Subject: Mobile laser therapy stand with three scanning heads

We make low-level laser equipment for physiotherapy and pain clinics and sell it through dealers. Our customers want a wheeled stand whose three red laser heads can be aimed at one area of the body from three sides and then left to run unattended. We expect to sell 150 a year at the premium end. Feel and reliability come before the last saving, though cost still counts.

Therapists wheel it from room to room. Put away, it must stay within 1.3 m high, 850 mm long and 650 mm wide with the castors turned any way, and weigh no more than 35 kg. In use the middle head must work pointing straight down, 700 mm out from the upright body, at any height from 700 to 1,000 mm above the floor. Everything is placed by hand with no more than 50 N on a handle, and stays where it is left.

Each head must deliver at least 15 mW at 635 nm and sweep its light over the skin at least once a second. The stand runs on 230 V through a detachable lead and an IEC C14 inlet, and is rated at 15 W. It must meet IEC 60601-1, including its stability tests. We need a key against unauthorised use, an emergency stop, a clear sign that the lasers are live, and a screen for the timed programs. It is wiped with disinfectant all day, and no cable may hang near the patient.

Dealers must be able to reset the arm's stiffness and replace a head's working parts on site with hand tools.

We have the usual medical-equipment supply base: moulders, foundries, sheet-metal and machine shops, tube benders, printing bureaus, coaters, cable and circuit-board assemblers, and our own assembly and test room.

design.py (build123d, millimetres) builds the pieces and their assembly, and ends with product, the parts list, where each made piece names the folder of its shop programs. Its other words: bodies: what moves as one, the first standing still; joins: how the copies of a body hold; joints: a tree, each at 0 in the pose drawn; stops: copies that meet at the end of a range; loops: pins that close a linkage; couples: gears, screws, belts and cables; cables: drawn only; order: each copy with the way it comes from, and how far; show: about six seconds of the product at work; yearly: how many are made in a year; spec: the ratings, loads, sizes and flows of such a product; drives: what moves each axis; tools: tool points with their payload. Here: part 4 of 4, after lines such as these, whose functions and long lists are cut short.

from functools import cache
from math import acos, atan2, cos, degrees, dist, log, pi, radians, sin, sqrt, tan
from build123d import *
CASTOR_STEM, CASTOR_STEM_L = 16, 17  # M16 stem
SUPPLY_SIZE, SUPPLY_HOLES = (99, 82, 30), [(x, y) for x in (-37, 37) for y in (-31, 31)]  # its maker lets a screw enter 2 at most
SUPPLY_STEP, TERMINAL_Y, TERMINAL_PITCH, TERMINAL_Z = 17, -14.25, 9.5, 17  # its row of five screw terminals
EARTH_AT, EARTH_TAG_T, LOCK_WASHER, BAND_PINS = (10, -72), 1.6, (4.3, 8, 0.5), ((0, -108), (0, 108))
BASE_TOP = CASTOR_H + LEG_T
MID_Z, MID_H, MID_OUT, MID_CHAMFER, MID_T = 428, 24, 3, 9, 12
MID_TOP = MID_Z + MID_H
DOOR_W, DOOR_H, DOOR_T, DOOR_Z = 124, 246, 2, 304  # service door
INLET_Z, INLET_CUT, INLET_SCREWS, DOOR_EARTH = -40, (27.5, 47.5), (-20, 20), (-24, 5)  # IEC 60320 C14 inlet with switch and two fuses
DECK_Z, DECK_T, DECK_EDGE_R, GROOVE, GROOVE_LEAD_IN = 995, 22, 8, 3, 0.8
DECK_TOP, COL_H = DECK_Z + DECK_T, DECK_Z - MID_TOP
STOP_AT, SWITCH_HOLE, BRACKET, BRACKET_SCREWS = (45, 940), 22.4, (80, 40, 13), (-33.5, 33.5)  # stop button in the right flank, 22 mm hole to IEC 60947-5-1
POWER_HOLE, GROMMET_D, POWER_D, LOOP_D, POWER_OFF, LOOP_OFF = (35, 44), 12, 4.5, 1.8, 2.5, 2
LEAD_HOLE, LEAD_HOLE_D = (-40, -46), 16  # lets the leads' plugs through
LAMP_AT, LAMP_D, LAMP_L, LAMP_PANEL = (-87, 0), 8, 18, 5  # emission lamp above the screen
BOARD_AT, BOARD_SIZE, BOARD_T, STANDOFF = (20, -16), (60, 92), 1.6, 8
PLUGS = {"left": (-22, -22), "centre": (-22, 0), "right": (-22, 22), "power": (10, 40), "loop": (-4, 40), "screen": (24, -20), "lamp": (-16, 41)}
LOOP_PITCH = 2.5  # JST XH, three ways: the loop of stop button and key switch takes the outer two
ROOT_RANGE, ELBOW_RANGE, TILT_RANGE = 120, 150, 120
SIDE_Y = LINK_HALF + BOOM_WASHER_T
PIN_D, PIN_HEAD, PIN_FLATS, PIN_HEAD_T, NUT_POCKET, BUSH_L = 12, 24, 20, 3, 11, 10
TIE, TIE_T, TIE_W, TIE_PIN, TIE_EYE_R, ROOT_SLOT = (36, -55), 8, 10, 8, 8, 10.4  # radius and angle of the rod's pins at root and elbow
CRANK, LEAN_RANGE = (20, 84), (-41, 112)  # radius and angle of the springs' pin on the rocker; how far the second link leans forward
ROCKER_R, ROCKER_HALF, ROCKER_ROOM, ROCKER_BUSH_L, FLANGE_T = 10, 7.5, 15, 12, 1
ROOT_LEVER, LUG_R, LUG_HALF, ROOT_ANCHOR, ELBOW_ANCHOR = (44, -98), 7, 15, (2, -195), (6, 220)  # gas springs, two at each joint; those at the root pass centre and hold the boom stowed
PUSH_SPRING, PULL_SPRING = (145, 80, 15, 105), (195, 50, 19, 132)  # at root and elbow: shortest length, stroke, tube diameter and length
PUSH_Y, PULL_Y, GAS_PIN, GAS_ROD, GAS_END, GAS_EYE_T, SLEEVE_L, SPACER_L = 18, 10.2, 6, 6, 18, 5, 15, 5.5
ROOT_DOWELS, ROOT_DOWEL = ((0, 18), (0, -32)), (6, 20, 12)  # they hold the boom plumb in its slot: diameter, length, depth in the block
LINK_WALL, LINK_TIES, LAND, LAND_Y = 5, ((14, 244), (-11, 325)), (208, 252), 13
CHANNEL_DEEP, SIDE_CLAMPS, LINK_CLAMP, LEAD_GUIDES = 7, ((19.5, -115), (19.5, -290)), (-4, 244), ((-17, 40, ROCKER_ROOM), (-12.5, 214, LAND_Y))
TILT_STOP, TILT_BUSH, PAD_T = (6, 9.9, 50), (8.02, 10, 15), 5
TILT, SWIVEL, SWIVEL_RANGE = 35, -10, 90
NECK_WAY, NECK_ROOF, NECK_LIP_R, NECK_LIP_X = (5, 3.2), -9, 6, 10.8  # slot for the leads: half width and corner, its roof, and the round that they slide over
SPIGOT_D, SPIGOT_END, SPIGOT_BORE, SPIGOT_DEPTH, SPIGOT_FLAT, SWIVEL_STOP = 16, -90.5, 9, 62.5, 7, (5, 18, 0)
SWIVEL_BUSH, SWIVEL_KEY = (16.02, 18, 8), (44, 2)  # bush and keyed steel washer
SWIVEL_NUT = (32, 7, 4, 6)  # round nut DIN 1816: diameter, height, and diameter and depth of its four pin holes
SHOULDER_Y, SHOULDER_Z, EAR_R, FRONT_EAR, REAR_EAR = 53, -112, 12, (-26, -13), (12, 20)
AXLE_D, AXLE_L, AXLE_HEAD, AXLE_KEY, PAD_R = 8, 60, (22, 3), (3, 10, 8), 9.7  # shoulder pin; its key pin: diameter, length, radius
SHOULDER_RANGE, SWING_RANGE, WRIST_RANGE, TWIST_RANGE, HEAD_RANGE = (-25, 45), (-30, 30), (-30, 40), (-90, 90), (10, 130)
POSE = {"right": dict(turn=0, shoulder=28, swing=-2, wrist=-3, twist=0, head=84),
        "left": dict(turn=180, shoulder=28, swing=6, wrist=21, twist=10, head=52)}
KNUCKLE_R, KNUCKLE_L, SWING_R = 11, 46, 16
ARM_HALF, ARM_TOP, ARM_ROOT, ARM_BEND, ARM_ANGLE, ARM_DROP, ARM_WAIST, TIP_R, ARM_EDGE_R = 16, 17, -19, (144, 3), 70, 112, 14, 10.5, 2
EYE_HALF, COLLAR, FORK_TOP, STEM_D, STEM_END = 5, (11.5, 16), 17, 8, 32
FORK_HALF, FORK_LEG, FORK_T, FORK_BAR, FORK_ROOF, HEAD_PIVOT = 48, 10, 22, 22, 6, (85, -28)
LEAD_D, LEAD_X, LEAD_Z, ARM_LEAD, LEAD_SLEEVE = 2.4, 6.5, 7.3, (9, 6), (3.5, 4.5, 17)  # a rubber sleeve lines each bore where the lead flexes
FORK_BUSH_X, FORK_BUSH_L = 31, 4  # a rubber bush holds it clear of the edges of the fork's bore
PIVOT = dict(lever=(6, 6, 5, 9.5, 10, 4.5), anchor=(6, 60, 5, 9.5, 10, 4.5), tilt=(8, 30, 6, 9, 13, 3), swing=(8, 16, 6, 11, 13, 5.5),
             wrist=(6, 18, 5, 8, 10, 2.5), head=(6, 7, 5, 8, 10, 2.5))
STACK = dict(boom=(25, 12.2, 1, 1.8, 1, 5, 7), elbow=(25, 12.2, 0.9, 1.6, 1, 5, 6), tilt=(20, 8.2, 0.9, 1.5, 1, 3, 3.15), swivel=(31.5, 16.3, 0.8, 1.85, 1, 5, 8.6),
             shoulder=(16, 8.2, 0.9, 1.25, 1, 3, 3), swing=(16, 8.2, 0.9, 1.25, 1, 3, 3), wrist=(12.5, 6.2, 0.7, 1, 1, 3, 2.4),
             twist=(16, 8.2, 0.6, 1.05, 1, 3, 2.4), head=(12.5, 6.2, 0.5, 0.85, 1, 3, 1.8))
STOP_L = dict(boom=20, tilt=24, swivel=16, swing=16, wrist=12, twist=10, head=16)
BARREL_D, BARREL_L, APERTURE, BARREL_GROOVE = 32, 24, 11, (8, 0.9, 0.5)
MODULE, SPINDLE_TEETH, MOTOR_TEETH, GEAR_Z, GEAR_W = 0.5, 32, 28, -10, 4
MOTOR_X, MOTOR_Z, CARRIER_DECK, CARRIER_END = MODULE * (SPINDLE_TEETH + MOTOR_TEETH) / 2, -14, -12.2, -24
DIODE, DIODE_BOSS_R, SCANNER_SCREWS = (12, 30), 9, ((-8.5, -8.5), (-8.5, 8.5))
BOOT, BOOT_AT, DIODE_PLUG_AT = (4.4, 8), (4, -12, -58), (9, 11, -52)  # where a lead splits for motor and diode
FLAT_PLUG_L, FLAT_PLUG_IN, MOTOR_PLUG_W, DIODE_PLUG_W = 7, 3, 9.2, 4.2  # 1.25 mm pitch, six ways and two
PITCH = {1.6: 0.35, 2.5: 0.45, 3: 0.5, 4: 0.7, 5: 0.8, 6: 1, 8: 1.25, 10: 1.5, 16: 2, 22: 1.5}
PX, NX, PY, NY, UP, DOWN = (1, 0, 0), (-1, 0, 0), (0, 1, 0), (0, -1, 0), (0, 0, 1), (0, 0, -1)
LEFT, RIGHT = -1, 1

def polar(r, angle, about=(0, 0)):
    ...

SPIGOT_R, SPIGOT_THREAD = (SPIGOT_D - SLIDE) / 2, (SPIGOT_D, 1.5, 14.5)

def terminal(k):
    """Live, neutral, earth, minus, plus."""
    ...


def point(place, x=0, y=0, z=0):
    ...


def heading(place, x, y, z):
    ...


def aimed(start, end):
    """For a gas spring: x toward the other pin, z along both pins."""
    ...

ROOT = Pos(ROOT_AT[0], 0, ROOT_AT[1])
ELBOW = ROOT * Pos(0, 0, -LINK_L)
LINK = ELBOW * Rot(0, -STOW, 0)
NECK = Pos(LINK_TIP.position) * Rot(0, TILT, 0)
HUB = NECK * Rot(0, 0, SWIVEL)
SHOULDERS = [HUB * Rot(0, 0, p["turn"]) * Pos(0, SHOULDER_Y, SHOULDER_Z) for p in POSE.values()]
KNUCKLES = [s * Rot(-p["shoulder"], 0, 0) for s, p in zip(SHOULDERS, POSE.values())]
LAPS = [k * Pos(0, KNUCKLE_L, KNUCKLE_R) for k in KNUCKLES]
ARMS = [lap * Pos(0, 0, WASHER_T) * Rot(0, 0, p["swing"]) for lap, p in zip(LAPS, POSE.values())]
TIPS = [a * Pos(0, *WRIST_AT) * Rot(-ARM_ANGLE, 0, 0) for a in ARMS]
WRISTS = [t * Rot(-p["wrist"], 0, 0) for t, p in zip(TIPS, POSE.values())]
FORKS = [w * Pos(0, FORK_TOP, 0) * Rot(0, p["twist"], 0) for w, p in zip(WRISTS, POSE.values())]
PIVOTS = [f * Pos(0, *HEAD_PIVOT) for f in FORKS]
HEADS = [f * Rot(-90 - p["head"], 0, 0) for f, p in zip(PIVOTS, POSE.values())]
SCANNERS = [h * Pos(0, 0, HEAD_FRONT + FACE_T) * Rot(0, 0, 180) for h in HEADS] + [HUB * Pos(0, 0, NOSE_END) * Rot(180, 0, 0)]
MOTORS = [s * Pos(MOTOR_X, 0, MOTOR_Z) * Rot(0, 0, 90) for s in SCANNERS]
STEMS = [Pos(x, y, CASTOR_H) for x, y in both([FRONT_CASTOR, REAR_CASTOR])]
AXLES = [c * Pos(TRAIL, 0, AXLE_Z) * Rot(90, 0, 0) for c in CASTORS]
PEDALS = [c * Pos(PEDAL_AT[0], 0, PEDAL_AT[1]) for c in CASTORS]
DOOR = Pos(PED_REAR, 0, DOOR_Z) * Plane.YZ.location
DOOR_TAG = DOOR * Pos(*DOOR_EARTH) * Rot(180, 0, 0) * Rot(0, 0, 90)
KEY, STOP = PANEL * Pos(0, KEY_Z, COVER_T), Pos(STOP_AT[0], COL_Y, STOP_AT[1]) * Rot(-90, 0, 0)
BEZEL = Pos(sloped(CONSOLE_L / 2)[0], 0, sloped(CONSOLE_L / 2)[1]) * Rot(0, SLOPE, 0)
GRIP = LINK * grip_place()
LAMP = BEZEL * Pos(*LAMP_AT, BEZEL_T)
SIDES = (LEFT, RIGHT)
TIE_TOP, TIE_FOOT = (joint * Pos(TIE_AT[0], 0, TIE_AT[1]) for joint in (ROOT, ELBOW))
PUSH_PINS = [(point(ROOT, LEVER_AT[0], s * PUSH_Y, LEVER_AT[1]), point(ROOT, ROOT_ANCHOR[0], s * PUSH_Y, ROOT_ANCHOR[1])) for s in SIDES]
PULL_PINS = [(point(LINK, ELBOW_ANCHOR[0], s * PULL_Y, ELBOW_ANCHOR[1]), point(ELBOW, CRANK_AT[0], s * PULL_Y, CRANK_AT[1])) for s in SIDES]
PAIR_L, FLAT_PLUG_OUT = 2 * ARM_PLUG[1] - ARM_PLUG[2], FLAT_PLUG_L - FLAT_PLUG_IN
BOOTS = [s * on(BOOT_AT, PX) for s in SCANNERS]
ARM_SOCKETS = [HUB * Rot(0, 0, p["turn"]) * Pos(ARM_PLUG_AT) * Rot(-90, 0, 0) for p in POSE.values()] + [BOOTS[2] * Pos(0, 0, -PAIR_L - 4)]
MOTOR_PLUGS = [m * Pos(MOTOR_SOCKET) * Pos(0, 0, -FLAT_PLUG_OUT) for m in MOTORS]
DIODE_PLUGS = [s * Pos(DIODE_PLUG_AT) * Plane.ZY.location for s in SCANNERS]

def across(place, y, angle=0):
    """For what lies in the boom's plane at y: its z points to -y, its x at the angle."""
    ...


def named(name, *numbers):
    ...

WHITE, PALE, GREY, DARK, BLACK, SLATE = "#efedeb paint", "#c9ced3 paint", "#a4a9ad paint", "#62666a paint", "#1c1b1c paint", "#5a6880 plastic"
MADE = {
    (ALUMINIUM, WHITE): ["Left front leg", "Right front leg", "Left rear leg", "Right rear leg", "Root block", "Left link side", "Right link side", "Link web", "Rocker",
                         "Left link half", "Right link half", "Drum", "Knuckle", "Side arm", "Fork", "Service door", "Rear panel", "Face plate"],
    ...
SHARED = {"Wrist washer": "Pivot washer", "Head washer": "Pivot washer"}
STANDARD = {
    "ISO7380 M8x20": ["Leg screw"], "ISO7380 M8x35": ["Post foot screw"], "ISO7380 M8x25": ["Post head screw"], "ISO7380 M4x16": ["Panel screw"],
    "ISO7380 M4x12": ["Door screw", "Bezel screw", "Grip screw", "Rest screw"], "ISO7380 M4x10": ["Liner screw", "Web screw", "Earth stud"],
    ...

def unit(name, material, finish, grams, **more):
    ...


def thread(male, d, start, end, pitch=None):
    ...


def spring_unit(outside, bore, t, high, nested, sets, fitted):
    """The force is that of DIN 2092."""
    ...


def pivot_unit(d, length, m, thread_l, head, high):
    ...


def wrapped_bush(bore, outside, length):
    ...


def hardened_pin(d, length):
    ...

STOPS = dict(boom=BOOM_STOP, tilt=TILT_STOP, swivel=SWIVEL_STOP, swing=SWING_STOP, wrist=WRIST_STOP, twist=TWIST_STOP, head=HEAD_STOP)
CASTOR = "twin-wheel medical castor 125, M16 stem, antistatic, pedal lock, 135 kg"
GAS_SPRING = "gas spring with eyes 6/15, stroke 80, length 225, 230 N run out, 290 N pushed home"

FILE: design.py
TRACTION_SPRING = "gas traction spring with eyes 6/19, stroke 50, length 195 drawn in, pulls 320 N drawn in, 360 N drawn out"
SUPPLY = "enclosed power supply 12 V 50 W, 4.2 A, 99 x 82 x 30, medical to IEC 60601-1 and 60601-1-2, 2 MOPP, earth leakage under 0.25 mA"
LAMP_UNIT = "panel indicator lamp 8 mm, LED, 12 V DC, red"
CONNECTOR = "keyed nano circular in-line connector 3.1 mm, six ways, 1 A"
DIODE_CONNECTOR = "keyed in-line connector, two ways, 1.25 mm pitch, 1 A"
GEARMOTOR = "micro metal gear motor N20, 12 V, 100 rpm, encoder with socket"
KEY_SWITCH = "key switch 22 mm with latched contact block, off and on, 1 NO, 10 A"
STOP_SWITCH = "emergency stop button 22 mm, 40 mm head, twist release, 1 NC"
pieces = {name: {"folder": SHARED.get(name, name).lower().replace(" ", "_"), "material": material, "finish": finish} for (material, finish), names in MADE.items() for name in names}
pieces |= {name: {"bought": size} for size, names in STANDARD.items() for name in names}
pieces |= {
    "Castor stem": unit(CASTOR, "steel", "#4a4a4c plastic", 190, threads=[thread(True, CASTOR_STEM, (0, 0, 0), (0, 0, CASTOR_STEM_L))]),
    "Castor body": unit(CASTOR, "aluminium A380", WHITE, 290),
    "Castor wheels": unit(CASTOR, "PA6", "#e9e2dc plastic", 220),
    "Castor tyre": unit(CASTOR, "polyurethane", "#55524f plastic", 85),
    "Castor pedal": unit(CASTOR, "PA6", "#55524f plastic", 30),
    "Power supply": unit(SUPPLY, "aluminium", "aluminium", 230, threads=[thread(False, 3, (*p, 0), (*p, 2)) for p in SUPPLY_HOLES]),
    "Terminal cover": unit(SUPPLY, "PC", "clear", 1.5),
    "Mains inlet": unit("IEC appliance inlet with switch and fuse in both poles, C14, 10 A, screwed, two fuses T 2 A H, 5 x 20", "PA6", "black plastic", 30),
    "Earth tag": unit("bare ring terminal 2.5 mm2, M4", "copper, tinned", "tin", 1.2),
    "Key switch": unit(KEY_SWITCH, "PA6", "black plastic", 12, threads=[thread(True, 22, (0, 0, -2), (0, 0, -16))]),
    "Key nut": unit(KEY_SWITCH, "PA6", "grey plastic", 2.5, threads=[thread(False, 22, (0, 0, -2), (0, 0, -7))]),
    "Key contacts": unit(KEY_SWITCH, "PA6", "grey plastic", 20),
    "Key": unit(KEY_SWITCH, "zinc", "chrome", 24),
    "Stop switch": unit(STOP_SWITCH, "PA6", "black plastic", 14, threads=[thread(True, 22, (0, 0, -0.5), (0, 0, -13))]),
    "Stop nut": unit(STOP_SWITCH, "PA6", "grey plastic", 4, threads=[thread(False, 22, (0, 0, -2), (0, 0, -8))]),
    "Stop contacts": unit(STOP_SWITCH, "PA6", "grey plastic", 17),
    "Stop button": unit(STOP_SWITCH, "PA6", "red plastic", 14),
    "Touchscreen": unit("colour touchscreen 10.1 inch with serial controller, 12 V 6 W", "glass", "#10141a plastic", 620),
    "Standoff": unit("male-female hexagon standoff M3 x 8 + 6, 5.5 across flats, brass", "brass", "brass", 1.8, threads=[thread(True, 3, (0, 0, -0.75), (0, 0, -6)), thread(False, 3, (0, 0, STANDOFF), (0, 0, 2))]),
    "Emission lamp": unit(LAMP_UNIT, "brass, nickel-plated", "nickel", 4.1, threads=[thread(True, LAMP_D, (0, 0, 0), (0, 0, -16), 0.75)]),
    "Lamp lens": unit(LAMP_UNIT, "PC", "red plastic", 0.1),
    "Lamp nut": unit(LAMP_UNIT, "brass, nickel-plated", "nickel", 0.6, threads=[thread(False, LAMP_D, (0, 0, -2), (0, 0, -4), 0.75)]),
    "Arm socket": unit(CONNECTOR, "PA6", "black plastic", 0.1), "Arm plug": unit(CONNECTOR, "PA6", "black plastic", 0.1),
    "Diode socket": unit(DIODE_CONNECTOR, "PA6", "white plastic", 0.2), "Diode plug": unit(DIODE_CONNECTOR, "PA6", "white plastic", 0.1),
    "Motor plug": unit("keyed plug, six ways, 1.25 mm pitch, 1 A", "PA6", "white plastic", 0.2), "Lead boot": unit("heat-shrink cable breakout boot 4.4 x 8, two ways", "rubber", "black rubber", 0.1),
    "Root spring tube": unit(GAS_SPRING, "mild steel S235", "black paint", 58),
    "Root spring rod": unit(GAS_SPRING, "steel C45", "chrome", 30),
    "Elbow spring tube": unit(TRACTION_SPRING, "mild steel S235", "black paint", 105),
    "Elbow spring rod": unit(TRACTION_SPRING, "steel C45", "chrome", 40),
    **{f"{joint.capitalize()} screw": pivot_unit(*sizes) for joint, sizes in PIVOT.items()},
    **{f"{joint.capitalize()} disc spring": spring_unit(*sizes) for joint, sizes in STACK.items()},
    **{f"{joint.capitalize()} stop pin": hardened_pin(stop[0], STOP_L[joint]) for joint, stop in STOPS.items()},
    "Anchor pin": hardened_pin(GAS_PIN, 40), "Root dowel": hardened_pin(*ROOT_DOWEL[:2]), "Root anchor pin": hardened_pin(TIE_PIN, 2 * LUG_HALF), "Rocker pin": hardened_pin(TIE_PIN, 14),
    "Swivel nut": unit("round lock nut with pin holes DIN 1816 M16 x 1.5, self-locking by a nylon patch", "steel", "blackened steel", 30, threads=[thread(False, SPIGOT_D, (0, 0, 0), (0, 0, SWIVEL_NUT[1]), SPIGOT_THREAD[1])]),
    "Head sleeve": unit("ground spacer sleeve 10 x 12 x 15, stainless", "stainless steel 303", "stainless steel", 4.1),
    "Earth lock washer": unit("toothed lock washer DIN 6798 A 4.3", "spring steel", "zinc steel", 0.15),
    **{f"{name} grommet": unit(f"split rubber grommet with strain relief for a {hole} mm hole, {ways}", "rubber", "black rubber", 1)
       for name, hole, ways in (("Mid", GROMMET_D, "one cable"), ("Power", GROMMET_D, "one cable and two wires"), ("Lead", LEAD_HOLE_D, "three leads"))},
    "Boom bush": wrapped_bush(PIN_D, PIN_D + 2, BUSH_L), "Tie bush": wrapped_bush(TIE_PIN, TIE_PIN + 2, TIE_T), "Tilt bush": wrapped_bush(*TILT_BUSH), "Swivel bush": wrapped_bush(*SWIVEL_BUSH),
    "Rocker bush": unit("flanged plain bush 12 x 14 x 12, flange 20, plastic", "PA6-GF30", "dark grey plastic", 0.9),
    "Twist bush": unit("plain bush 8 x 9 x 5, plastic", "PA6-GF30", "dark grey plastic", 0.1),
    "Gearmotor": unit(GEARMOTOR, "steel", "zinc steel", 10.5, threads=[thread(False, 1.6, (x, 0, 0), (x, 0, -1.5)) for x in (-4.5, 4.5)]),
    "Motor shaft": unit(GEARMOTOR, "steel", "steel", 1.5),
    "Laser diode": unit("laser diode module 635 nm 18 mW, 12 x 30, collimated to a 3 mm beam, power control, 5 V 0.3 W", "brass", "brass", 14),
    "Lead sleeve": unit("silicone rubber cable sleeve 3.5 x 4.7 x 17", "silicone", "black rubber", 0.1),
    "Fork bush": unit("rubber cable bush 3.5 x 14.2 x 4", "rubber", "black rubber", 0.7),
    "Rod lens": unit("anti-reflection coated glass rod lens 6 x 10", "glass", "clear", 0.7),  # the 5 mm bore, lens and window pass 97 %: 17.5 mW leave each head
    "Window": unit("coated glass window 13 x 1.5", "glass", "clear", 0.5),
}

# ---------------------------------------------------------------- bodies and joints
HANDS, SCANS = ("right", "left"), ("right", "left", "centre")
CORNERS = ("front left", "front right", "rear left", "rear right")


def one(k, *names):
    return [f"{name}-{k}" for name in names]


def two(k, *names):
    return [f"{name}-{n}" for name in names for n in (2 * k - 1, 2 * k)]


def every(name, count, first=1):
    return named(name, *range(first, first + count))


def scanner_case(k):
    return one(k, "Barrel", "Barrel screw", "Window", "Carrier", "Laser diode", "Diode screw", "Gearmotor", "Lead boot", "Motor plug", "Diode plug", "Diode socket") + two(k, "Bearing outer ring", "Scanner pin", "Carrier screw", "Motor screw")


bodies = {
    "frame": one(1, "Base plate", "Root block"),
    "first link": one(1, "Left link side", "Right link side", "Link web", "Anchor screw", "Boom disc spring", "Elbow disc spring") + every("Web screw", 6) + every("Boom washer", 4)
    + every("Boom stop pin", 4) + every("Clamp screw", 4) + two(1, "Boom pin", "Boom nut washer", "Boom nut", "Anchor sleeve", "Anchor spacer", "Lead clamp"),
    "second link": one(1, "Left link half", "Right link half", "Anchor pin", "Boom grip", "Tilt stop pin", "Tilt pad", "Tilt disc spring", "Tilt screw", "Tilt nut", "Boom inlay", "Right boom inlay") + one(3, "Anchor sleeve", "Lead clamp")
    + two(2, "Boom bush") + two(3, "Clamp screw") + two(1, "Lower boom inlay", "Push sign", "Tilt washer", "Link screw", "Lead guide") + every("Grip screw", 4),
    "tie rod": ["Tie rod-1", *two(1, "Tie bush")],
    "rocker": one(1, "Rocker", "Rocker pin", "Crank pin", "Trim screw") + two(1, "Rocker bush"),
    "neck": one(1, "Neck", "Tilt bush", "Swivel key washer", "Swivel disc spring", "Swivel nut"),
    "hub": one(1, "Drum", "Swivel bush", "Swivel stop pin", "Hub handle", "Handle tube", "Hub nose") + every("Nose screw", 4) + every("Shoulder washer", 4) + scanner_case(3)
    + two(1, "Swivel washer", "Shoulder pin", "Shoulder key pin", "Shoulder pad", "Shoulder disc spring", "Shoulder nut") + every("Arm socket", 3) + every("Arm plug", 3),
    "key": ["Key-1"], "stop button": ["Stop button-1"],
}
joints, stops, loops, couples, drives = [], [], [], [], []


def hinge(name, parent, child, place, axis, **more):
    joints.append({"name": name, "type": "hinge", "on": parent, "moves": child, "at": point(place), "axis": heading(place, *axis), **more})


def friction_hinge(name, parent, child, place, axis, limits, posed, washer, pin, face, rubs=None, **more):
    """Set by hand: a washer under disc springs holds it, and a pin in an arc groove, or a tail in a window, ends its travel."""
    travel = [limit - posed for limit in limits]
    hinge(name, parent, child, place, axis, range=travel, holds_by=[washer, rubs or face], **more)
    stops.extend({"joint": name, "at": end, "between": [pin, face]} for end in travel)


# What each holds on its two washers at a friction of 0.3, new (and worn in), against the most that weight, less the gas springs, asks of it with the hub up to 60 degrees
# from plumb (and in the worst pose), in N m: root 10.3 (9.3) against 6.1 (7.7), elbow 7.1 (6.4) against 5 (6.1), hub tilt 6.6 (5.9) against 4.4 (5.7), hub swivel 2.3 (2.1)
# against 1.6. These four are set to the first figure on the built stand, and again from outside as they wear in. The trim screw takes out scatter and ageing of the traction springs.
# Swing 3.2 against 1.1, shoulder 4.6 on its springs alone against 1.5, wrist 2.2 against 0.3, twist 1.3 against 0.1, head 0.5 against 0.05.
# On the hub handle, 9 N swivels the hub and up to 41 N tilts it; 45 N draws it out at 1.1 m, where the stand on locked castors tips at 62 N. Only in the elbow's last
# 15 degrees, with the boom already at full stretch, can a pull along it tip the stand first, at 60 N or more, or at 55 N where a tilted hub carries the bar 0.1 m higher. If one gas spring goes flat, a level link sinks slowly, and a few newtons hold it.
friction_hinge("root", "frame", "first link", ROOT, PY, (0, ROOT_RANGE), 0, "Boom washer-2", "Boom stop pin-2", "Root block-1", after={"elbow": 72})
friction_hinge("elbow", "first link", "second link", ELBOW, NY, (0, ELBOW_RANGE), 0, "Boom washer-4", "Boom stop pin-4", "Right link half-1", after={"root": 47})
hinge("tie rod", "frame", "tie rod", TIE_TOP, PY)
hinge("rocker", "first link", "rocker", ELBOW, PY)
loops.append({"between": ["tie rod", "rocker"], "at": point(TIE_FOOT), "axis": PY})
friction_hinge("hub tilt", "second link", "neck", NECK, PY, (0, TILT_RANGE), 0, "Tilt washer-1", "Tilt stop pin-1", "Neck-1", after={"root": 40, "elbow": 90})
friction_hinge("hub swivel", "neck", "hub", HUB, UP, (-SWIVEL_RANGE, SWIVEL_RANGE), SWIVEL, "Swivel washer-1", "Swivel stop pin-1", "Neck-1", after={"root": 40, "elbow": 90, "hub tilt": 45})
for i, hand in enumerate(HANDS):
    k, pose = i + 1, POSE[hand]
    knuckle, arm, eye, fork, head = (f"{hand} {part}" for part in ("knuckle", "arm", "eye", "fork", "head"))
    bodies[knuckle] = one(k, "Knuckle", "Swing washer", "Swing stop pin", "Swing disc spring", "Bottom cap") + one(k + 2, "Lead sleeve")
    bodies[arm] = one(k, "Side arm", "Lead sleeve", "Swing screw", "Top cap", "Wrist stop pin", "Thrust bush", "Wrist disc spring", "Wrist screw") + two(k, "Arm inlay", "Wrist washer")
    bodies[eye] = one(k, "Wrist eye", "Twist key washer", "Twist disc spring", "Twist nut") + one(k + 4, "Lead sleeve")
    bodies[fork] = one(k, "Fork", "Fork bush", "Twist bush", "Twist stop pin", "Head sleeve", "Head stop pin", "Head washer", "Head disc spring") + two(k, "Fork inlay", "Twist washer")
    bodies[head] = one(k, "Head shell", "Head boss", "Head screw", "Head back", "Face plate") + every("Face screw", 4, 4 * k - 3) + scanner_case(k)
    bodies[f"{hand} knob"] = one(k, "Knob", "Knob face")
    joints.append({"name": f"{hand} knob", "type": "screw", "on": "hub", "moves": f"{hand} knob", "at": point(SHOULDERS[i]), "axis": heading(HUB, *NX), "pitch": PITCH[AXLE_D], "range": [0, 8 * 360], "comes_out": True})
    friction_hinge(f"{hand} shoulder", "hub", knuckle, SHOULDERS[i], NX, SHOULDER_RANGE, pose["shoulder"], f"Shoulder washer-{2 * k - 1}", "Drum-1", f"Knuckle-{k}")
    friction_hinge(f"{hand} swing", knuckle, arm, LAPS[i], UP, SWING_RANGE, pose["swing"], *one(k, "Swing washer", "Swing stop pin", "Side arm"))
    friction_hinge(f"{hand} wrist", arm, eye, TIPS[i], NX, WRIST_RANGE, pose["wrist"], f"Wrist washer-{2 * k - 1}", *one(k, "Wrist stop pin", "Wrist eye"))
    friction_hinge(f"{hand} twist", eye, fork, FORKS[i], PY, TWIST_RANGE, pose["twist"], f"Twist washer-{2 * k - 1}", *one(k, "Twist stop pin", "Wrist eye"))
    friction_hinge(f"{hand} head tilt", fork, head, PIVOTS[i], NX, HEAD_RANGE, pose["head"], *one(k, "Head washer", "Head stop pin", "Head shell", "Head boss"))
for i, (scan, case) in enumerate(zip(SCANS, ("right head", "left head", "hub"))):
    k, gearing = i + 1, SPINDLE_TEETH / MOTOR_TEETH
    bodies[f"{scan} spindle"] = one(k, "Spindle", "Rod lens", "Spindle gear") + two(k, "Bearing inner ring")
    bodies[f"{scan} motor shaft"] = one(k, "Motor shaft", "Motor gear")
    hinge(f"{scan} scanner", case, f"{scan} spindle", SCANNERS[i], UP)
    hinge(f"{scan} motor", case, f"{scan} motor shaft", MOTORS[i], UP)
    couples.append({"follows": f"{scan} motor", "drive": f"{scan} scanner", "ratio": -gearing, "between": one(k, "Motor gear", "Spindle gear")})
    drives.append({"joint": f"{scan} scanner", "by": one(k, "Gearmotor", "Motor shaft"), "rated": 0.03, "peak": 0.12, "speed": 600 / gearing})
for joint, pairs, (shortest, stroke, *_), parent, other in (("root", PUSH_PINS, PUSH_SPRING, "frame", "first link"), ("elbow", PULL_PINS, PULL_SPRING, "second link", "rocker")):
    for k, (hand, (start, end)) in enumerate(zip(HANDS[::-1], pairs), 1):
        name = f"{hand} {joint} spring"
        bodies[f"{name} tube"], bodies[f"{name} rod"] = (one(k, f"{joint.capitalize()} spring {part}") for part in ("tube", "rod"))
        hinge(f"{name} eye", parent, f"{name} tube", Pos(*start), PY)
        joints.append({"name": name, "type": "slide", "on": f"{name} tube", "moves": f"{name} rod", "at": end, "axis": heading(aimed(start, end), *PX),
                       "range": [shortest - dist(start, end), shortest + stroke - dist(start, end)]})
        loops.append({"between": [f"{name} rod", other], "at": end, "axis": PY})
for i, corner in enumerate(CORNERS):
    k = i + 1
    bodies[f"{corner} castor"], bodies[f"{corner} wheels"], bodies[f"{corner} pedal"] = one(k, "Castor body"), one(k, "Castor wheels") + two(k, "Castor tyre"), one(k, "Castor pedal")
    hinge(f"{corner} swivel", "frame", f"{corner} castor", STEMS[i], UP)
    hinge(f"{corner} wheel", f"{corner} castor", f"{corner} wheels", AXLES[i], UP)
    hinge(f"{corner} lock", f"{corner} castor", f"{corner} pedal", PEDALS[i], PY, range=[0, 12], holds_by=one(k, "Castor pedal", "Castor body"))
hinge("key", "frame", "key", KEY, DOWN, range=[0, 90], holds_by=one(1, "Key", "Key switch"))
joints.append({"name": "stop", "type": "slide", "on": "frame", "moves": "stop button", "at": point(STOP), "axis": NY, "range": [0, 5], "holds_by": one(1, "Stop button", "Stop switch")})

# ---------------------------------------------------------------- joins
LEGS = ["Left front leg-1", "Right front leg-1", "Left rear leg-1", "Right rear leg-1"]
SIDE_PLATES, HALVES, COVERS = ["Left link side-1", "Right link side-1"], ["Left link half-1", "Right link half-1"], ["Column cover-1", "Switch cover-1"]


def joined(how, copies, hosts):
    return [[copy, hosts[i % len(hosts)], how] for i, copy in enumerate(copies)]


# Caps, strips and inlays sit on peelable tape, so that the pivot screws and leads under them can be reached
joins = (joined("glue", every("Leg cap", 4), LEGS) + joined("glue", two(1, "Side strip"), COVERS) + joined("glue", one(1, "Boom inlay", "Right boom inlay") + two(1, "Lower boom inlay"), HALVES)
         + joined("glue", ["Screen gasket-1", "Tilt washer-2", "Lamp lens-1"], ["Touchscreen-1", "Tilt pad-1", "Emission lamp-1"]))
for k in (1, 2):
    joins += (joined("glue", two(k, "Arm inlay") + one(k, "Top cap"), one(k, "Side arm")) + joined("glue", two(k, "Fork inlay"), one(k, "Fork"))
              + joined("glue", one(k, "Bottom cap", "Knob face", "Head back"), one(k, "Knuckle", "Knob", "Head shell")))
# Medium thread locker holds these nuts, and likewise the shoulder screws that seat, the set screws and the castor stems
joins += joined("glue", two(1, "Twist nut"), two(1, "Wrist eye"))
joins += joined("glue", ["Handle tube-1", *two(1, "Push sign")], ["Hub handle-1", "Boom inlay-1", "Right boom inlay-1"])
# Wrapped bushes are sold 0.03 to 0.06 over the size of their H7 seat, and are drawn as pressed
joins += (joined("press", two(1, "Boom bush", "Root dowel"), ["Root block-1"]) + joined("press", two(2, "Boom bush"), HALVES) + joined("press", two(1, "Tie bush"), ["Tie rod-1"])
          + joined("press", one(1, "Tilt bush", "Swivel bush"), one(1, "Neck", "Drum")) + joined("press", two(1, "Twist bush"), two(1, "Fork"))
          + joined("press", two(1, "Rocker bush") + ["Rocker pin-1"], ["Rocker-1"]))
joins += (joined("press", two(1, "Band pin"), ["Base plate-1"]) + joined("press", every("Boom stop pin", 4), SIDE_PLATES) + joined("press", two(1, "Lead guide"), HALVES[:1])
          + joined("press", one(1, "Root anchor pin", "Tilt stop pin", "Swivel stop pin"), ["Root block-1", HALVES[0], "Drum-1"])
          + joined("press", one(1, "Mid grommet", "Power grommet", "Lead grommet"), one(1, "Mid deck", "Top deck", "Top deck")))
for k in (1, 2):
    joins += (joined("glue", one(k, "Head washer", "Head boss"), one(k, "Fork", "Head shell")) + joined("press", one(k, "Shoulder key pin"), ["Drum-1"])
              + joined("glue", two(k, "Shoulder washer"), ["Drum-1", f"Shoulder pad-{k}"])
              + joined("press", one(k, "Swing stop pin", "Wrist stop pin"), one(k, "Knuckle", "Side arm"))
              + joined("press", named("Lead sleeve", k, k + 2, k + 4), one(k, "Side arm", "Knuckle", "Wrist eye"))
              + joined("press", one(k, "Twist stop pin", "Head stop pin", "Head sleeve", "Fork bush"), one(k, "Fork")))
for k in (1, 2, 3):
    joins += joined("glue", one(k, "Window", "Rod lens", "Spindle gear", "Motor gear"), one(k, "Barrel", "Spindle", "Spindle", "Motor shaft"))
    joins += joined("press", two(k, "Bearing inner ring"), one(k, "Spindle")) + joined("press", two(k, "Scanner pin"), one(k, "Barrel"))
    joins += joined("press", two(k, "Bearing outer ring"), one(k, "Barrel"))  # a push fit in H7, shut in between shoulder and face plate


# ---------------------------------------------------------------- order of assembly
def put(copies, way=None, travel=40, place=Pos()):
    step = {"put": [copies] if isinstance(copies, str) else copies}
    return step | {"from": heading(place, *way), "travel": travel} if way else step


def group(name, *steps):
    return {"group": name, "steps": list(steps)}

def scanner_steps(k, plate):
    s = SCANNERS[k - 1]
    return [group(f"spindle {k}", put(f"Spindle-{k}"), put(f"Rod lens-{k}", PY, 15, s),
                  *[put(one(n, "Bearing inner ring", "Bearing outer ring"), DOWN, 25, s) for n in (2 * k, 2 * k - 1)]),
            group(f"drive {k}", put(f"Carrier-{k}"), put(one(k, "Gearmotor", "Motor shaft"), DOWN, 30, s), put(two(k, "Motor screw"), UP, 15, s), put(f"Motor gear-{k}", UP, 15, s),
                  put(f"Laser diode-{k}", DOWN, 40, s), put(f"Diode screw-{k}", NX, 10, s)),
            group(f"scanner {k}", put(f"Barrel-{k}"), put(two(k, "Scanner pin"), DOWN, 15, s), put(f"Barrel screw-{k}", NX, 10, s), put(f"Window-{k}", DOWN, 25, s),
                  put(f"@spindle {k}", DOWN, 25, s), put(plate, DOWN, 20, s), put(f"Spindle gear-{k}", DOWN, 30, s),
                  put(f"@drive {k}", DOWN, 30, s), put(two(k, "Carrier screw"), DOWN, 45, s),
                  put(one(k, "Lead boot", "Motor plug"), DOWN, 10, s), put(one(k, "Diode plug", "Diode socket"), DOWN, 10, s))]


def arm_steps(k):
    head, fork, tip, arm, lap = (places[k - 1] for places in (HEADS, FORKS, TIPS, ARMS, LAPS))
    return [*scanner_steps(k, f"Face plate-{k}"),
            group(f"head {k}", put(f"Head shell-{k}"), put(f"Head boss-{k}", NX, 15, head), put(f"Head back-{k}", DOWN, 5, head), put(f"@scanner {k}", UP, 65, head), put(every("Face screw", 4, 4 * k - 3), UP, 30, head)),
            group(f"fork {k}", put(f"Fork-{k}"), put(f"Fork bush-{k}", PX, 25, fork), put(one(k, "Twist bush", "Twist stop pin"), NY, 12, fork), put(f"Twist washer-{2 * k - 1}", NY, 8, fork), put(f"Wrist eye-{k}", NY, 20, fork),
                  *[put(copy, PY, 30, fork) for copy in (f"Twist washer-{2 * k}", *one(k, "Twist key washer", "Twist disc spring", "Twist nut"), f"Lead sleeve-{k + 4}")],
                  put(f"Head washer-{k}", PX, 10, fork), put(f"@head {k}", PY, 80, fork), put(one(k, "Head sleeve", "Head stop pin"), PX, 25, fork),
                  *[put(copy, NX, 25, fork) for copy in one(k, "Head disc spring", "Head screw")], put(f"Fork inlay-{2 * k - 1}", NX, 5, fork), put(f"Fork inlay-{2 * k}", PX, 5, fork)),
            group(f"knuckle {k}", put(f"Knuckle-{k}"), put(f"Lead sleeve-{k + 2}", NY, 25, lap), put(f"Swing stop pin-{k}", UP, 12, lap), put(f"Swing washer-{k}", UP, 8, lap)),
            group(f"arm {k}", put(f"Side arm-{k}"), put(f"Lead sleeve-{k}", NY, 45, arm), put(f"@knuckle {k}", DOWN, 25, lap), *[put(copy, DOWN, 40, lap) for copy in one(k, "Swing disc spring", "Swing screw", "Bottom cap")],
                  put(f"Top cap-{k}", UP, 5, arm), put(two(k, "Wrist washer"), PY, 25, tip), put(f"@fork {k}", PY, 30, WRISTS[k - 1]), put(f"Wrist stop pin-{k}", NX, 18, tip),
                  *[put(copy, PX, 35, tip) for copy in one(k, "Thrust bush", "Wrist disc spring", "Wrist screw")], put(f"Arm inlay-{2 * k - 1}", NX, 5, arm), put(f"Arm inlay-{2 * k}", PX, 5, arm))]


def pad_steps(k):
    return [group(f"pad {k}", put(f"Shoulder pad-{k}"), put(f"Shoulder washer-{2 * k}", PX, 5, HUB)), put(f"@pad {k}", PX, 12, HUB),
            put(f"Shoulder washer-{2 * k - 1}", NX, 5, HUB), put(f"Shoulder key pin-{k}", PX, 15, HUB)]


def shoulder_steps(k):
    return [put(f"@arm {k}", PY, 45, KNUCKLES[k - 1]), put(f"Shoulder pin-{k}", PX, 65, HUB),
            *[put(copy, NX, 30, HUB) for copy in one(k, "Shoulder disc spring", "Shoulder nut", "Knob", "Knob face")], put(one(k, "Arm socket", "Arm plug"), DOWN, 45, HUB)]


def gas_spring(joint, k):
    return one(k, f"{joint} spring tube", f"{joint} spring rod")


# The gas springs go in held to length by a fitting clamp
# All leads are ready-made and tested, and go in slim end first; none is cut or re-pinned to fit or to change it. An arm's lead is plugged at motor and diode, and its 3.1 mm plug
# is passed from the head through fork, eye, arm and knuckle (3.5 in the sleeves) as each is hung, before the inlays go on. The boom's three leads keep their wide board plugs
# at the console: they are laid in the left link half and the left side plate and clamped, and their 3.1 mm sockets are passed one by one down the neck's 9 mm bore.
order = [
    *arm_steps(1), *arm_steps(2), *scanner_steps(3, "Hub nose-1"),
    group("hub", put("Drum-1"), put(one(1, "Swivel bush", "Swivel stop pin"), UP, 15, HUB), put("Swivel washer-1", UP, 8, HUB), put("Swivel washer-2", DOWN, 65, HUB), *pad_steps(1), *pad_steps(2)),
    group("neck", put("Neck-1"), put("Tilt bush-1", NY, 20)),
    group("handle", put("Hub handle-1"), put("Handle tube-1", NX, 40, HUB)),
    group("tie rod", put("Tie rod-1"), put(two(1, "Tie bush"), NY, 15)),
    group("crank", put("Crank pin-1"), put("Trim screw-1", PX, 20, across(ELBOW, 0, CRANK[1]))),
    group("rocker", put("Rocker-1"), put("@crank", NY, 30), put("Rocker bush-1", NY, 20), put("Rocker bush-2", PY, 20), put("@tie rod", PX, 30), put("Rocker pin-1", NY, 25)),
    group("left half", put(HALVES[0]), put(["Boom bush-3", "Tilt stop pin-1"], NY, 25), put(two(1, "Lead guide"), PY, 25), put(["Tilt washer-1", "Lead clamp-3"], PY, 20), put(two(3, "Clamp screw"), PY, 20)),
    group("second link", put(HALVES[1]), put("Boom bush-4", PY, 25), put(one(1, "Anchor pin", "Tilt pad"), NY, 45), put(gas_spring("Elbow", 2), NY, 45), put(["Anchor sleeve-3", "Tilt washer-2"], NY, 35),
          put("@rocker", NY, 45), put(gas_spring("Elbow", 1), NY, 35), put("@neck", NY, 60), put("@left half", NY, 45), put(two(1, "Link screw"), NY, 40),
          put("Tilt nut-1", NY, 15), *[put(copy, PY, 50) for copy in one(1, "Tilt disc spring", "Tilt screw")], put(one(1, "Boom inlay", "Lower boom inlay"), NY, 10), put(["Right boom inlay-1", "Lower boom inlay-2"], PY, 10), put("Push sign-1", NY, 5), put("Push sign-2", PY, 5),
          put("Boom grip-1", NX, 10, GRIP), put(every("Grip screw", 4), NX, 40, GRIP)),
    group("root", put("Root block-1"), put("Boom bush-1", NY, 20), put("Boom bush-2", PY, 20), put(two(1, "Root dowel"), PX, 20), put("Cross plate-2", PX, 15), put(every("Root screw", 4), PX, 30),
          *[put(copies, way, 25) for k, way in ((1, NY), (2, PY)) for copies in (gas_spring("Root", k), f"Lever screw-{k}")]),
    group("left side", put(SIDE_PLATES[0]), put(named("Boom stop pin", 1, 3), PY, 15), put(named("Boom washer", 1, 3) + two(1, "Lead clamp"), PY, 10), put(every("Clamp screw", 4), PY, 15)),
    group("right side", put(SIDE_PLATES[1]), put(named("Boom stop pin", 2, 4), NY, 20), put(named("Boom washer", 2, 4), NY, 10)),
    group("boom", put("@second link"), put("@root", UP, 240), put("Root anchor pin-1", NY, 45), put("@right side", PY, 40), put("@left side", NY, 40), put(two(1, "Boom pin"), NY, 100),
          put(one(1, "Boom disc spring", "Elbow disc spring"), PY, 25), *[put(two(1, name), PY, 25) for name in ("Boom nut washer", "Boom nut")],
          *[{"put": [f"Anchor sleeve-{k}"], "path": [(0, 0, -20), (0, 6 * side, 0), (60, 0, 0)]} for k, side in enumerate(SIDES, 1)],
          put(two(1, "Anchor spacer"), PX, 60), put("Anchor screw-1", NY, 80), put("Link web-1", PX, 10), put(every("Web screw", 6), PX, 15),
          put("@hub", DOWN, 40, HUB), *[put(copy, DOWN, 65, HUB) for copy in one(1, "Swivel key washer", "Swivel disc spring", "Swivel nut")], *shoulder_steps(1), *shoulder_steps(2),
          put("@handle", DOWN, 20, HUB), put(one(3, "Arm socket", "Arm plug"), DOWN, 45, HUB), put("@scanner 3", DOWN, 65, HUB), put(every("Nose screw", 4), DOWN, 35, HUB)),
    group("column", put("Mid deck-1"), put(one(1, "Mid grommet", "Boom rest"), UP, 12), put(two(1, "Rest screw"), UP, 15), put(two(1, "Upright"), UP, 10), put(every("Upright screw", 6), DOWN),
          put("Cross plate-1", PX, 110), put(named("Cross screw", 1, 2), NY, 25), put(named("Cross screw", 5, 6), PY, 25)),
    group("door", put("Service door-1"), put("Mains inlet-1", PX, 40), put(two(1, "Inlet screw"), PX, 15), put(two(1, "Inlet nut"), NX, 35),
          put("Earth stud-1", PX, 15), put("Earth tag-2", NX, 10), put("Earth lock washer-2", NX, 10), put("Earth nut-1", NX, 10)),
    group("panel", put("Rear panel-1"), put(one(1, "Key switch", "Key"), PX, 25), put("Key nut-1", NX, 20), put("Key contacts-1", NX, 15)),
    group("bezel", put("Bezel-1"), put(one(1, "Emission lamp", "Lamp lens"), UP, 25, BEZEL), put("Lamp nut-1", DOWN, 20, BEZEL)),
    *[group(f"{hand} flank", put(f"{hand} cheek-1"), put(f"{hand} wing-1", way, 10), put(f"{hand} rib-1", way, 10), put(every("Console screw", 3, first), way, 55))
      for hand, first, way in (("Left", 1, PY), ("Right", 4, NY))],
    group("console", put("@Left flank"), put(one(1, "Console apron", "Console heel"), PY, 10), put("@Right flank", PY, 10), put("Top deck-1", DOWN, 10), put(every("Rib screw", 4), DOWN, 35)),
    put("Base plate-1"), put(LEGS, DOWN, 25), put(every("Leg screw", 8), DOWN, 25),
    *[put(one(k, "Castor stem", "Castor body", "Castor wheels", "Castor pedal") + two(k, "Castor tyre"), DOWN, 25) for k in (1, 2, 3, 4)], put(every("Leg cap", 4), UP, 5),
    put(one(1, "Power supply", "Terminal cover"), UP, 10), put(every("Supply screw", 4), DOWN, 30), put("Earth tag-1", UP, 10), put("Earth lock washer-1", UP, 10), put("Earth screw-1", UP, 15), put(two(1, "Band pin"), UP, 15), put("Lower band-1", UP),
    put(every("Post", 4), UP, 20), put(every("Post foot screw", 4), DOWN), put("Pedestal shell-1", UP, 280), put("@door", PX, 45), put(every("Door screw", 4), PX, 15),
    put("@column", UP, 20), put(every("Post head screw", 4), UP, 30), put("@boom", NX, 110), put(named("Cross screw", 3, 4), NY, 25), put(named("Cross screw", 7, 8), PY, 25),
    put("Slot liner-1", UP, COL_H + 10), put(every("Liner screw", 4), PX, 15), put("Stop bracket-1", PY, 10), put(two(1, "Bracket screw"), PY, 25), put(COVERS, UP, 560),
    put(one(1, "Stop switch", "Stop button"), PY, 25), put("Stop nut-1", NY, 35), put("Stop contacts-1", NY, 25),
    put("@panel", PX, 50), put(every("Panel screw", 8), PX, 20), put("Side strip-1", NY, 5), put("Side strip-2", PY, 5),
    put("@console", UP, 10), put(every("Upright screw", 6, 7), UP, 140), put(one(1, "Power grommet", "Lead grommet"), UP, 120),
    put(every("Standoff", 4), UP, 100), put("Driver board-1", UP, 120), put(every("Board screw", 4), UP, 100),
    put("Touchscreen-1", UP, 20, BEZEL), put("Screen gasket-1", UP, 10, BEZEL), put("@bezel", UP, 20, BEZEL), put(every("Bezel screw", 4), UP, 20, BEZEL),
]


# ---------------------------------------------------------------- cables
# Mains, 100 to 240 V, 0.5 A: inlet with two-pole switch and a T 2 A fuse in each pole to the medical supply; its earth goes to the door's stud, to the supply's case and on to the screw in the base plate.
#   Earth points and the seats of the posts are masked from the powder coat. No mains leaves the pedestal, and the supply's screws lie under their own cover.
# 12 V, 4.2 A: supply to the two-way plug J1 of the driver board and its 2 A fuse. It feeds the touchscreen (J3, 0.5 A) and the 5 V logic rail (0.03 A).
# Switched 12 V, 0.9 A: from pin 3 of the three-way plug J2 through the key switch and the stop button and back to pin 1. It feeds the three motors (0.2 A each at stall)
#   and, behind the watchdog's own switch, the emission lamp (J8) and the 5 V laser rail (0.06 A a diode), so either switch cuts all drives and all light.
#   The controller reads each diode's current at a shunt; if one is wrong, or the controller hangs, the watchdog takes the rail away.
# Each scanner has one six-core lead from J4, J5 or J6: 12 V and motor return, 5 V and laser return (each return switched by a MOSFET), ground, encoder pulse.
#   Each parts at a round plug in the drum, and splits in a boot behind its scanner, where the 5 V core is spliced. A five-core tail goes to the motor's plug (M+ 12 V, M- motor return,
#   Vcc 5 V, ground, Hall A pulse; the way of Hall B stays empty). Two wires (5 V, laser return) go to the diode's own plug, so all its current passes its MOSFET and shunt.
#   There are no brakes and no fan.
def via(body, place, *stations):
    """Stations (x, y, z, way) in the place's coordinates."""
    return [[body, point(place, *s[:3]), tuple(Vector(heading(place, *s[3])).normalized())] for s in stations]


def cable(d, finish, *runs):
    return {"d": d, "finish": finish, "through": [station for run in runs for station in run]}


def plug(name):
    return BOARD_AT[0] + PLUGS[name][0], BOARD_AT[1] + PLUGS[name][1], DECK_TOP + STANDOFF + BOARD_T + 6


def boom_run(scan, lane):
    """From the board through both links and the neck, three leads side by side. They cross the root on its axis and lie round the rocker's hub at the elbow,
    so they are longest when the boom is folded, and no slack lies between the shutting links. A wave behind the last clamp gives 35 for the hub's tilt."""
    (x, y, z), off, wrap = plug(scan), lane * (LEAD_D + 0.05), ROCKER_R + LEAD_D / 2 + 0.1
    drop, outside, bed, beside = LEAD_HOLE[0] + off, LEAD_HOLE[1], LEAD_D / 2 - SIDE_Y - CHANNEL_DEEP, off - (ROCKER_HALF + ROCKER_ROOM) / 2

    def round_hub(angle):
        (u, w), (du, dw) = polar(wrap, angle), polar(1, angle - 90)
        return u, beside, w, (du, 0, dw)

    return (via("frame", Pos(), (x, y, z, UP), ((x + drop) / 2, (y + outside) / 2, z + 20, (drop - x, outside - y, 0)), (drop, outside, z - 4, DOWN), (drop, outside, DECK_Z, DOWN))
            + via("frame", ROOT, (off + 2, outside, 14, (-0.2, 0, -1)))
            + via("first link", ROOT, (off + 1, outside, -26, DOWN), (off + 1.5, bed - 5, -50, (0, 1, -1.2)), (off + 4, bed, -66, (0.3, 0, -1)),
                  *[(u + off, bed, w, DOWN) for u, w in SIDE_CLAMPS], (24, beside, -345, (-0.1, 0, -1)))
            + via("first link", ELBOW, round_hub(-10), round_hub(-90))
            + via("second link", LINK, round_hub(-160), (-19.7, beside, LEAD_GUIDES[0][1], UP), (-18, beside, 84, UP), (-15.4, beside + 2, LEAD_GUIDES[1][1], UP),
                  (LINK_CLAMP[0] + off, LEAD_D / 2 - LAND_Y, LINK_CLAMP[1], UP),
                  *[(5 - 9 * cos(n * pi / 2), off - 8, 256 + 9 * n, (sin(n * pi / 2), 0, abs(cos(n * pi / 2)))) for n in range(1, 7)], (2, off, 370, UP))
            + via("neck", NECK, (NECK_LIP_X - 1, off, NECK_ROOF - 3, NX), (0, off, -22, DOWN), (0, off, SPIGOT_END, DOWN)))


SPLICE = (0, 0, BOOT[1] / 2, UP)


def arm_run(i, hand):
    outer, (y, z) = FORK_HALF - 2.8, HEAD_PIVOT
    return (via("hub", ARM_SOCKETS[i], (0, 0, PAIR_L, UP)) + via("hub", HUB * Rot(0, 0, POSE[hand]["turn"]), (LEAD_X - 0.5, 35, SHOULDER_Z + 14.5, PY))
            + via(f"{hand} knuckle", KNUCKLES[i], (LEAD_X, -7, LEAD_Z, PY), (LEAD_X, KNUCKLE_L - 9, LEAD_Z, PY))
            + via(f"{hand} arm", ARMS[i], (ARM_LEAD[0], 0.5, 1, (0, 1, 1.1)), (ARM_LEAD[0], 10, ARM_LEAD[1], PY), (ARM_LEAD[0], 27, ARM_LEAD[1], PY), (2, 58, -6, PY), (2, 90, 8, PY), (1, ARM_BEND[0] - 12, ARM_BEND[1], PY))
            + via(f"{hand} arm", TIPS[i], (1, 12 - ARM_DROP, 0, PY), (0, -34, 1, PY), (0, -17, 4.2, (0, 1, 0.3)))
            + via(f"{hand} eye", WRISTS[i], (0, -8.5, 6, (0, 1, 0.3)), (0, 0, 5.8, PY), (0, 9, 2.2, (0, 1, -0.55)), (0, 15, 0, PY), (0, STEM_END, 0, PY))
            + via(f"{hand} fork", FORKS[i], (7.5, 22, 0, PX), (19, 16.5, 0, (1, -0.8, 0)), *[(FORK_BUSH_X + dx, FORK_BAR / 2, 0, PX) for dx in (0, FORK_BUSH_L)], (outer, FORK_BAR, 0, PY), (outer, y - 17, 0, PY), (outer, y - 2, z + 7, (0, 0.3, -1)), (outer - 9, y, z, NX))
            + via(f"{hand} head", HEADS[i], (27, 0, 0, NX), (14, 6, -12, (-0.5, 0.6, -1))) + via(f"{hand} head", BOOTS[i], (0, 0, 0, UP), SPLICE))


def scanner_tails(i, case):
    """From the boot to the motor's plug and to the diode's, and the diode's own two wires."""
    s, (x, y, z), rear = SCANNERS[i], BOOT_AT, CARRIER_DECK - DIODE[1]
    splice = via(case, BOOTS[i], SPLICE)
    tails = [cable(LEAD_D, "black rubber", splice, via(case, s, (x + BOOT[1], y, z + 0.5, PX), (MOTOR_X + 6, y / 2, z, (0.3, 1, 0.3))), via(case, MOTOR_PLUGS[i], (0, 0, 0, UP)))]
    for colour, side in (("red plastic", 1), ("black plastic", -1)):
        tails += [cable(1, colour, splice, via(case, s, (x + BOOT[1], y - side / 2, z - 1.1, PX), (MOTOR_X + 3 + side, 0, z - 3, PY)), via(case, DIODE_PLUGS[i], (0, 0.6 * side, 0, UP))),
                  cable(1, colour, via(case, DIODE_PLUGS[i], (0, 0.6 * side, FLAT_PLUG_OUT + FLAT_PLUG_L, UP)), via(case, s, (-6 - side, 5, rear - 9, NY), (0, -2 * side, rear, UP)))]
    return tails


def from_terminal(k):
    """Out from under the terminal cover."""
    return via("frame", Pos(*terminal(k), BASE_TOP + TERMINAL_Z + 2.5), (0, 0, 0, PX), (11, 0, 0, PX))


def inlet_wire(finish, tab, k):
    return cable(2.5, finish, from_terminal(k), via("frame", Pos(), (64, terminal(k)[1], BASE_TOP + 38, UP)), via("frame", DOOR * Pos(0, INLET_Z, DOOR_T), (*tab, -32, UP)))


def switch_wire(switch, end, deep, side):
    plug_x, plug_y, plug_z = plug("loop")
    x, y = POWER_HOLE[0] + side * LOOP_OFF, POWER_HOLE[1] - POWER_OFF
    return cable(LOOP_D, "red plastic", via("frame", switch, (0, end, deep, DOWN)),
                 via("frame", Pos(), (x + 4, 22, DECK_Z - 22, UP), (x, y, DECK_Z + 10, UP), (x, y, plug_z, UP), ((x + plug_x) / 2, (y + plug_y) / 2, plug_z + 14, (plug_x - x, plug_y - y, 0)), (plug_x + side * LOOP_PITCH, plug_y, plug_z, DOWN)))


cables = [
    *[cable(LEAD_D, "black rubber", boom_run(hand, lane), via("hub", socket, (0, 0, 0, UP))) for hand, lane, socket in zip(HANDS, (1, -1), ARM_SOCKETS)],
    *[cable(LEAD_D, "black rubber", arm_run(i, hand)) for i, hand in enumerate(HANDS)],
    cable(LEAD_D, "black rubber", boom_run("centre", 0), via("hub", HUB, (-9, -2, -99, NX), (-22, 4, -103, (0, 1, -0.3))), via("hub", ARM_SOCKETS[2], (0, 0, 0, UP))),
    cable(LEAD_D, "black rubber", via("hub", ARM_SOCKETS[2], (0, 0, PAIR_L, UP)), via("hub", BOOTS[2], SPLICE)),
    *[tail for i, case in enumerate(("right head", "left head", "hub")) for tail in scanner_tails(i, case)],
    inlet_wire("brown plastic", (-7, -15.5), 0), inlet_wire("blue plastic", (7, -15.5), 1), inlet_wire("green plastic", (0, -11.5), 2),
    cable(2.5, "green plastic", from_terminal(2), via("frame", Pos(), (63, -30, BASE_TOP + 10, NY), (52, -64, BASE_TOP + 6, (-1, -1, 0)), (EARTH_AT[0] + 13, EARTH_AT[1], BASE_TOP + 2.1, NX))),
    cable(2.5, "green plastic", via("frame", DOOR_TAG, (13, 0, 2.1, PX)), via("frame", DOOR * Pos(0, INLET_Z, DOOR_T), (-22, 5, -24, (0.3, -1, -0.6)), (0, -11.5, -32, (1, -0.5, 0)))),
    cable(POWER_D, "grey plastic", from_terminal(3.5), via("frame", Pos(), (66, 4, BASE_TOP + 35, UP), (44, 10, BASE_TOP + 75, (-0.4, 0, 1)), (POWER_HOLE[0], 0, MID_Z, UP), (POWER_HOLE[0], 0, MID_TOP + 20, UP), (POWER_HOLE[0] - 12, 20, DECK_Z - 45, UP), (POWER_HOLE[0], POWER_HOLE[1] + POWER_OFF, DECK_Z + 8, UP),
                                   (POWER_HOLE[0], POWER_HOLE[1] + POWER_OFF, DECK_TOP + 6, UP), (*plug("power")[:2], plug("power")[2], DOWN))),
    switch_wire(STOP, -14, -46, LEFT), switch_wire(KEY, 15, -43, RIGHT),
    cable(LOOP_D, "red plastic", via("frame", STOP, (0, 14, -46, DOWN)), via("frame", Pos(), (28, 16, STOP_AT[1] - 40, DOWN)), via("frame", KEY, (0, -15, -43, UP))),
    *[cable(1.3, colour, via("frame", Pos(), (plug("lamp")[0] + s, *plug("lamp")[1:], UP)), via("frame", LAMP, (0, 1.6 * s, -LAMP_L, UP))) for colour, s in (("red plastic", -1), ("black plastic", 1))],
    cable(3, "grey plastic", via("frame", Pos(), (*plug("screen"), UP)), via("frame", BEZEL, (35, -45, -12, UP))),
]

product = {
    "name": "Three-head scanning laser stand", "yearly": 150, "pieces": pieces, "bodies": bodies, "joins": joins, "joints": joints, "stops": stops, "loops": loops,
    "couples": couples, "drives": drives, "cables": cables, "order": order,
    "tools": [{"on": f"Barrel-{k}", "at": point(s, 0, 0, BARREL_L), "payload_kg": 0} for k, s in enumerate(SCANNERS, 1)],
    "show": [{"move": {"key": 90, "root": 70, "elbow": 125, "hub tilt": 20}, "seconds": 2},
             {"move": {"hub swivel": 40, "right shoulder": -25, "left shoulder": -25, "right swing": 12, "left swing": -16, "right wrist": 15, "left wrist": -9,
                       "right twist": 15, "left twist": -25, "right head tilt": -44, "left head tilt": -12}, "seconds": 1.5},
             {"move": {f"{scan} scanner": turn for scan, turn in zip(SCANS, (1170, 1260, 1080))}, "seconds": 2.5, "steady": True}],
    "spec": {"grams": 29930, "volts": 230, "watts": 15},
}
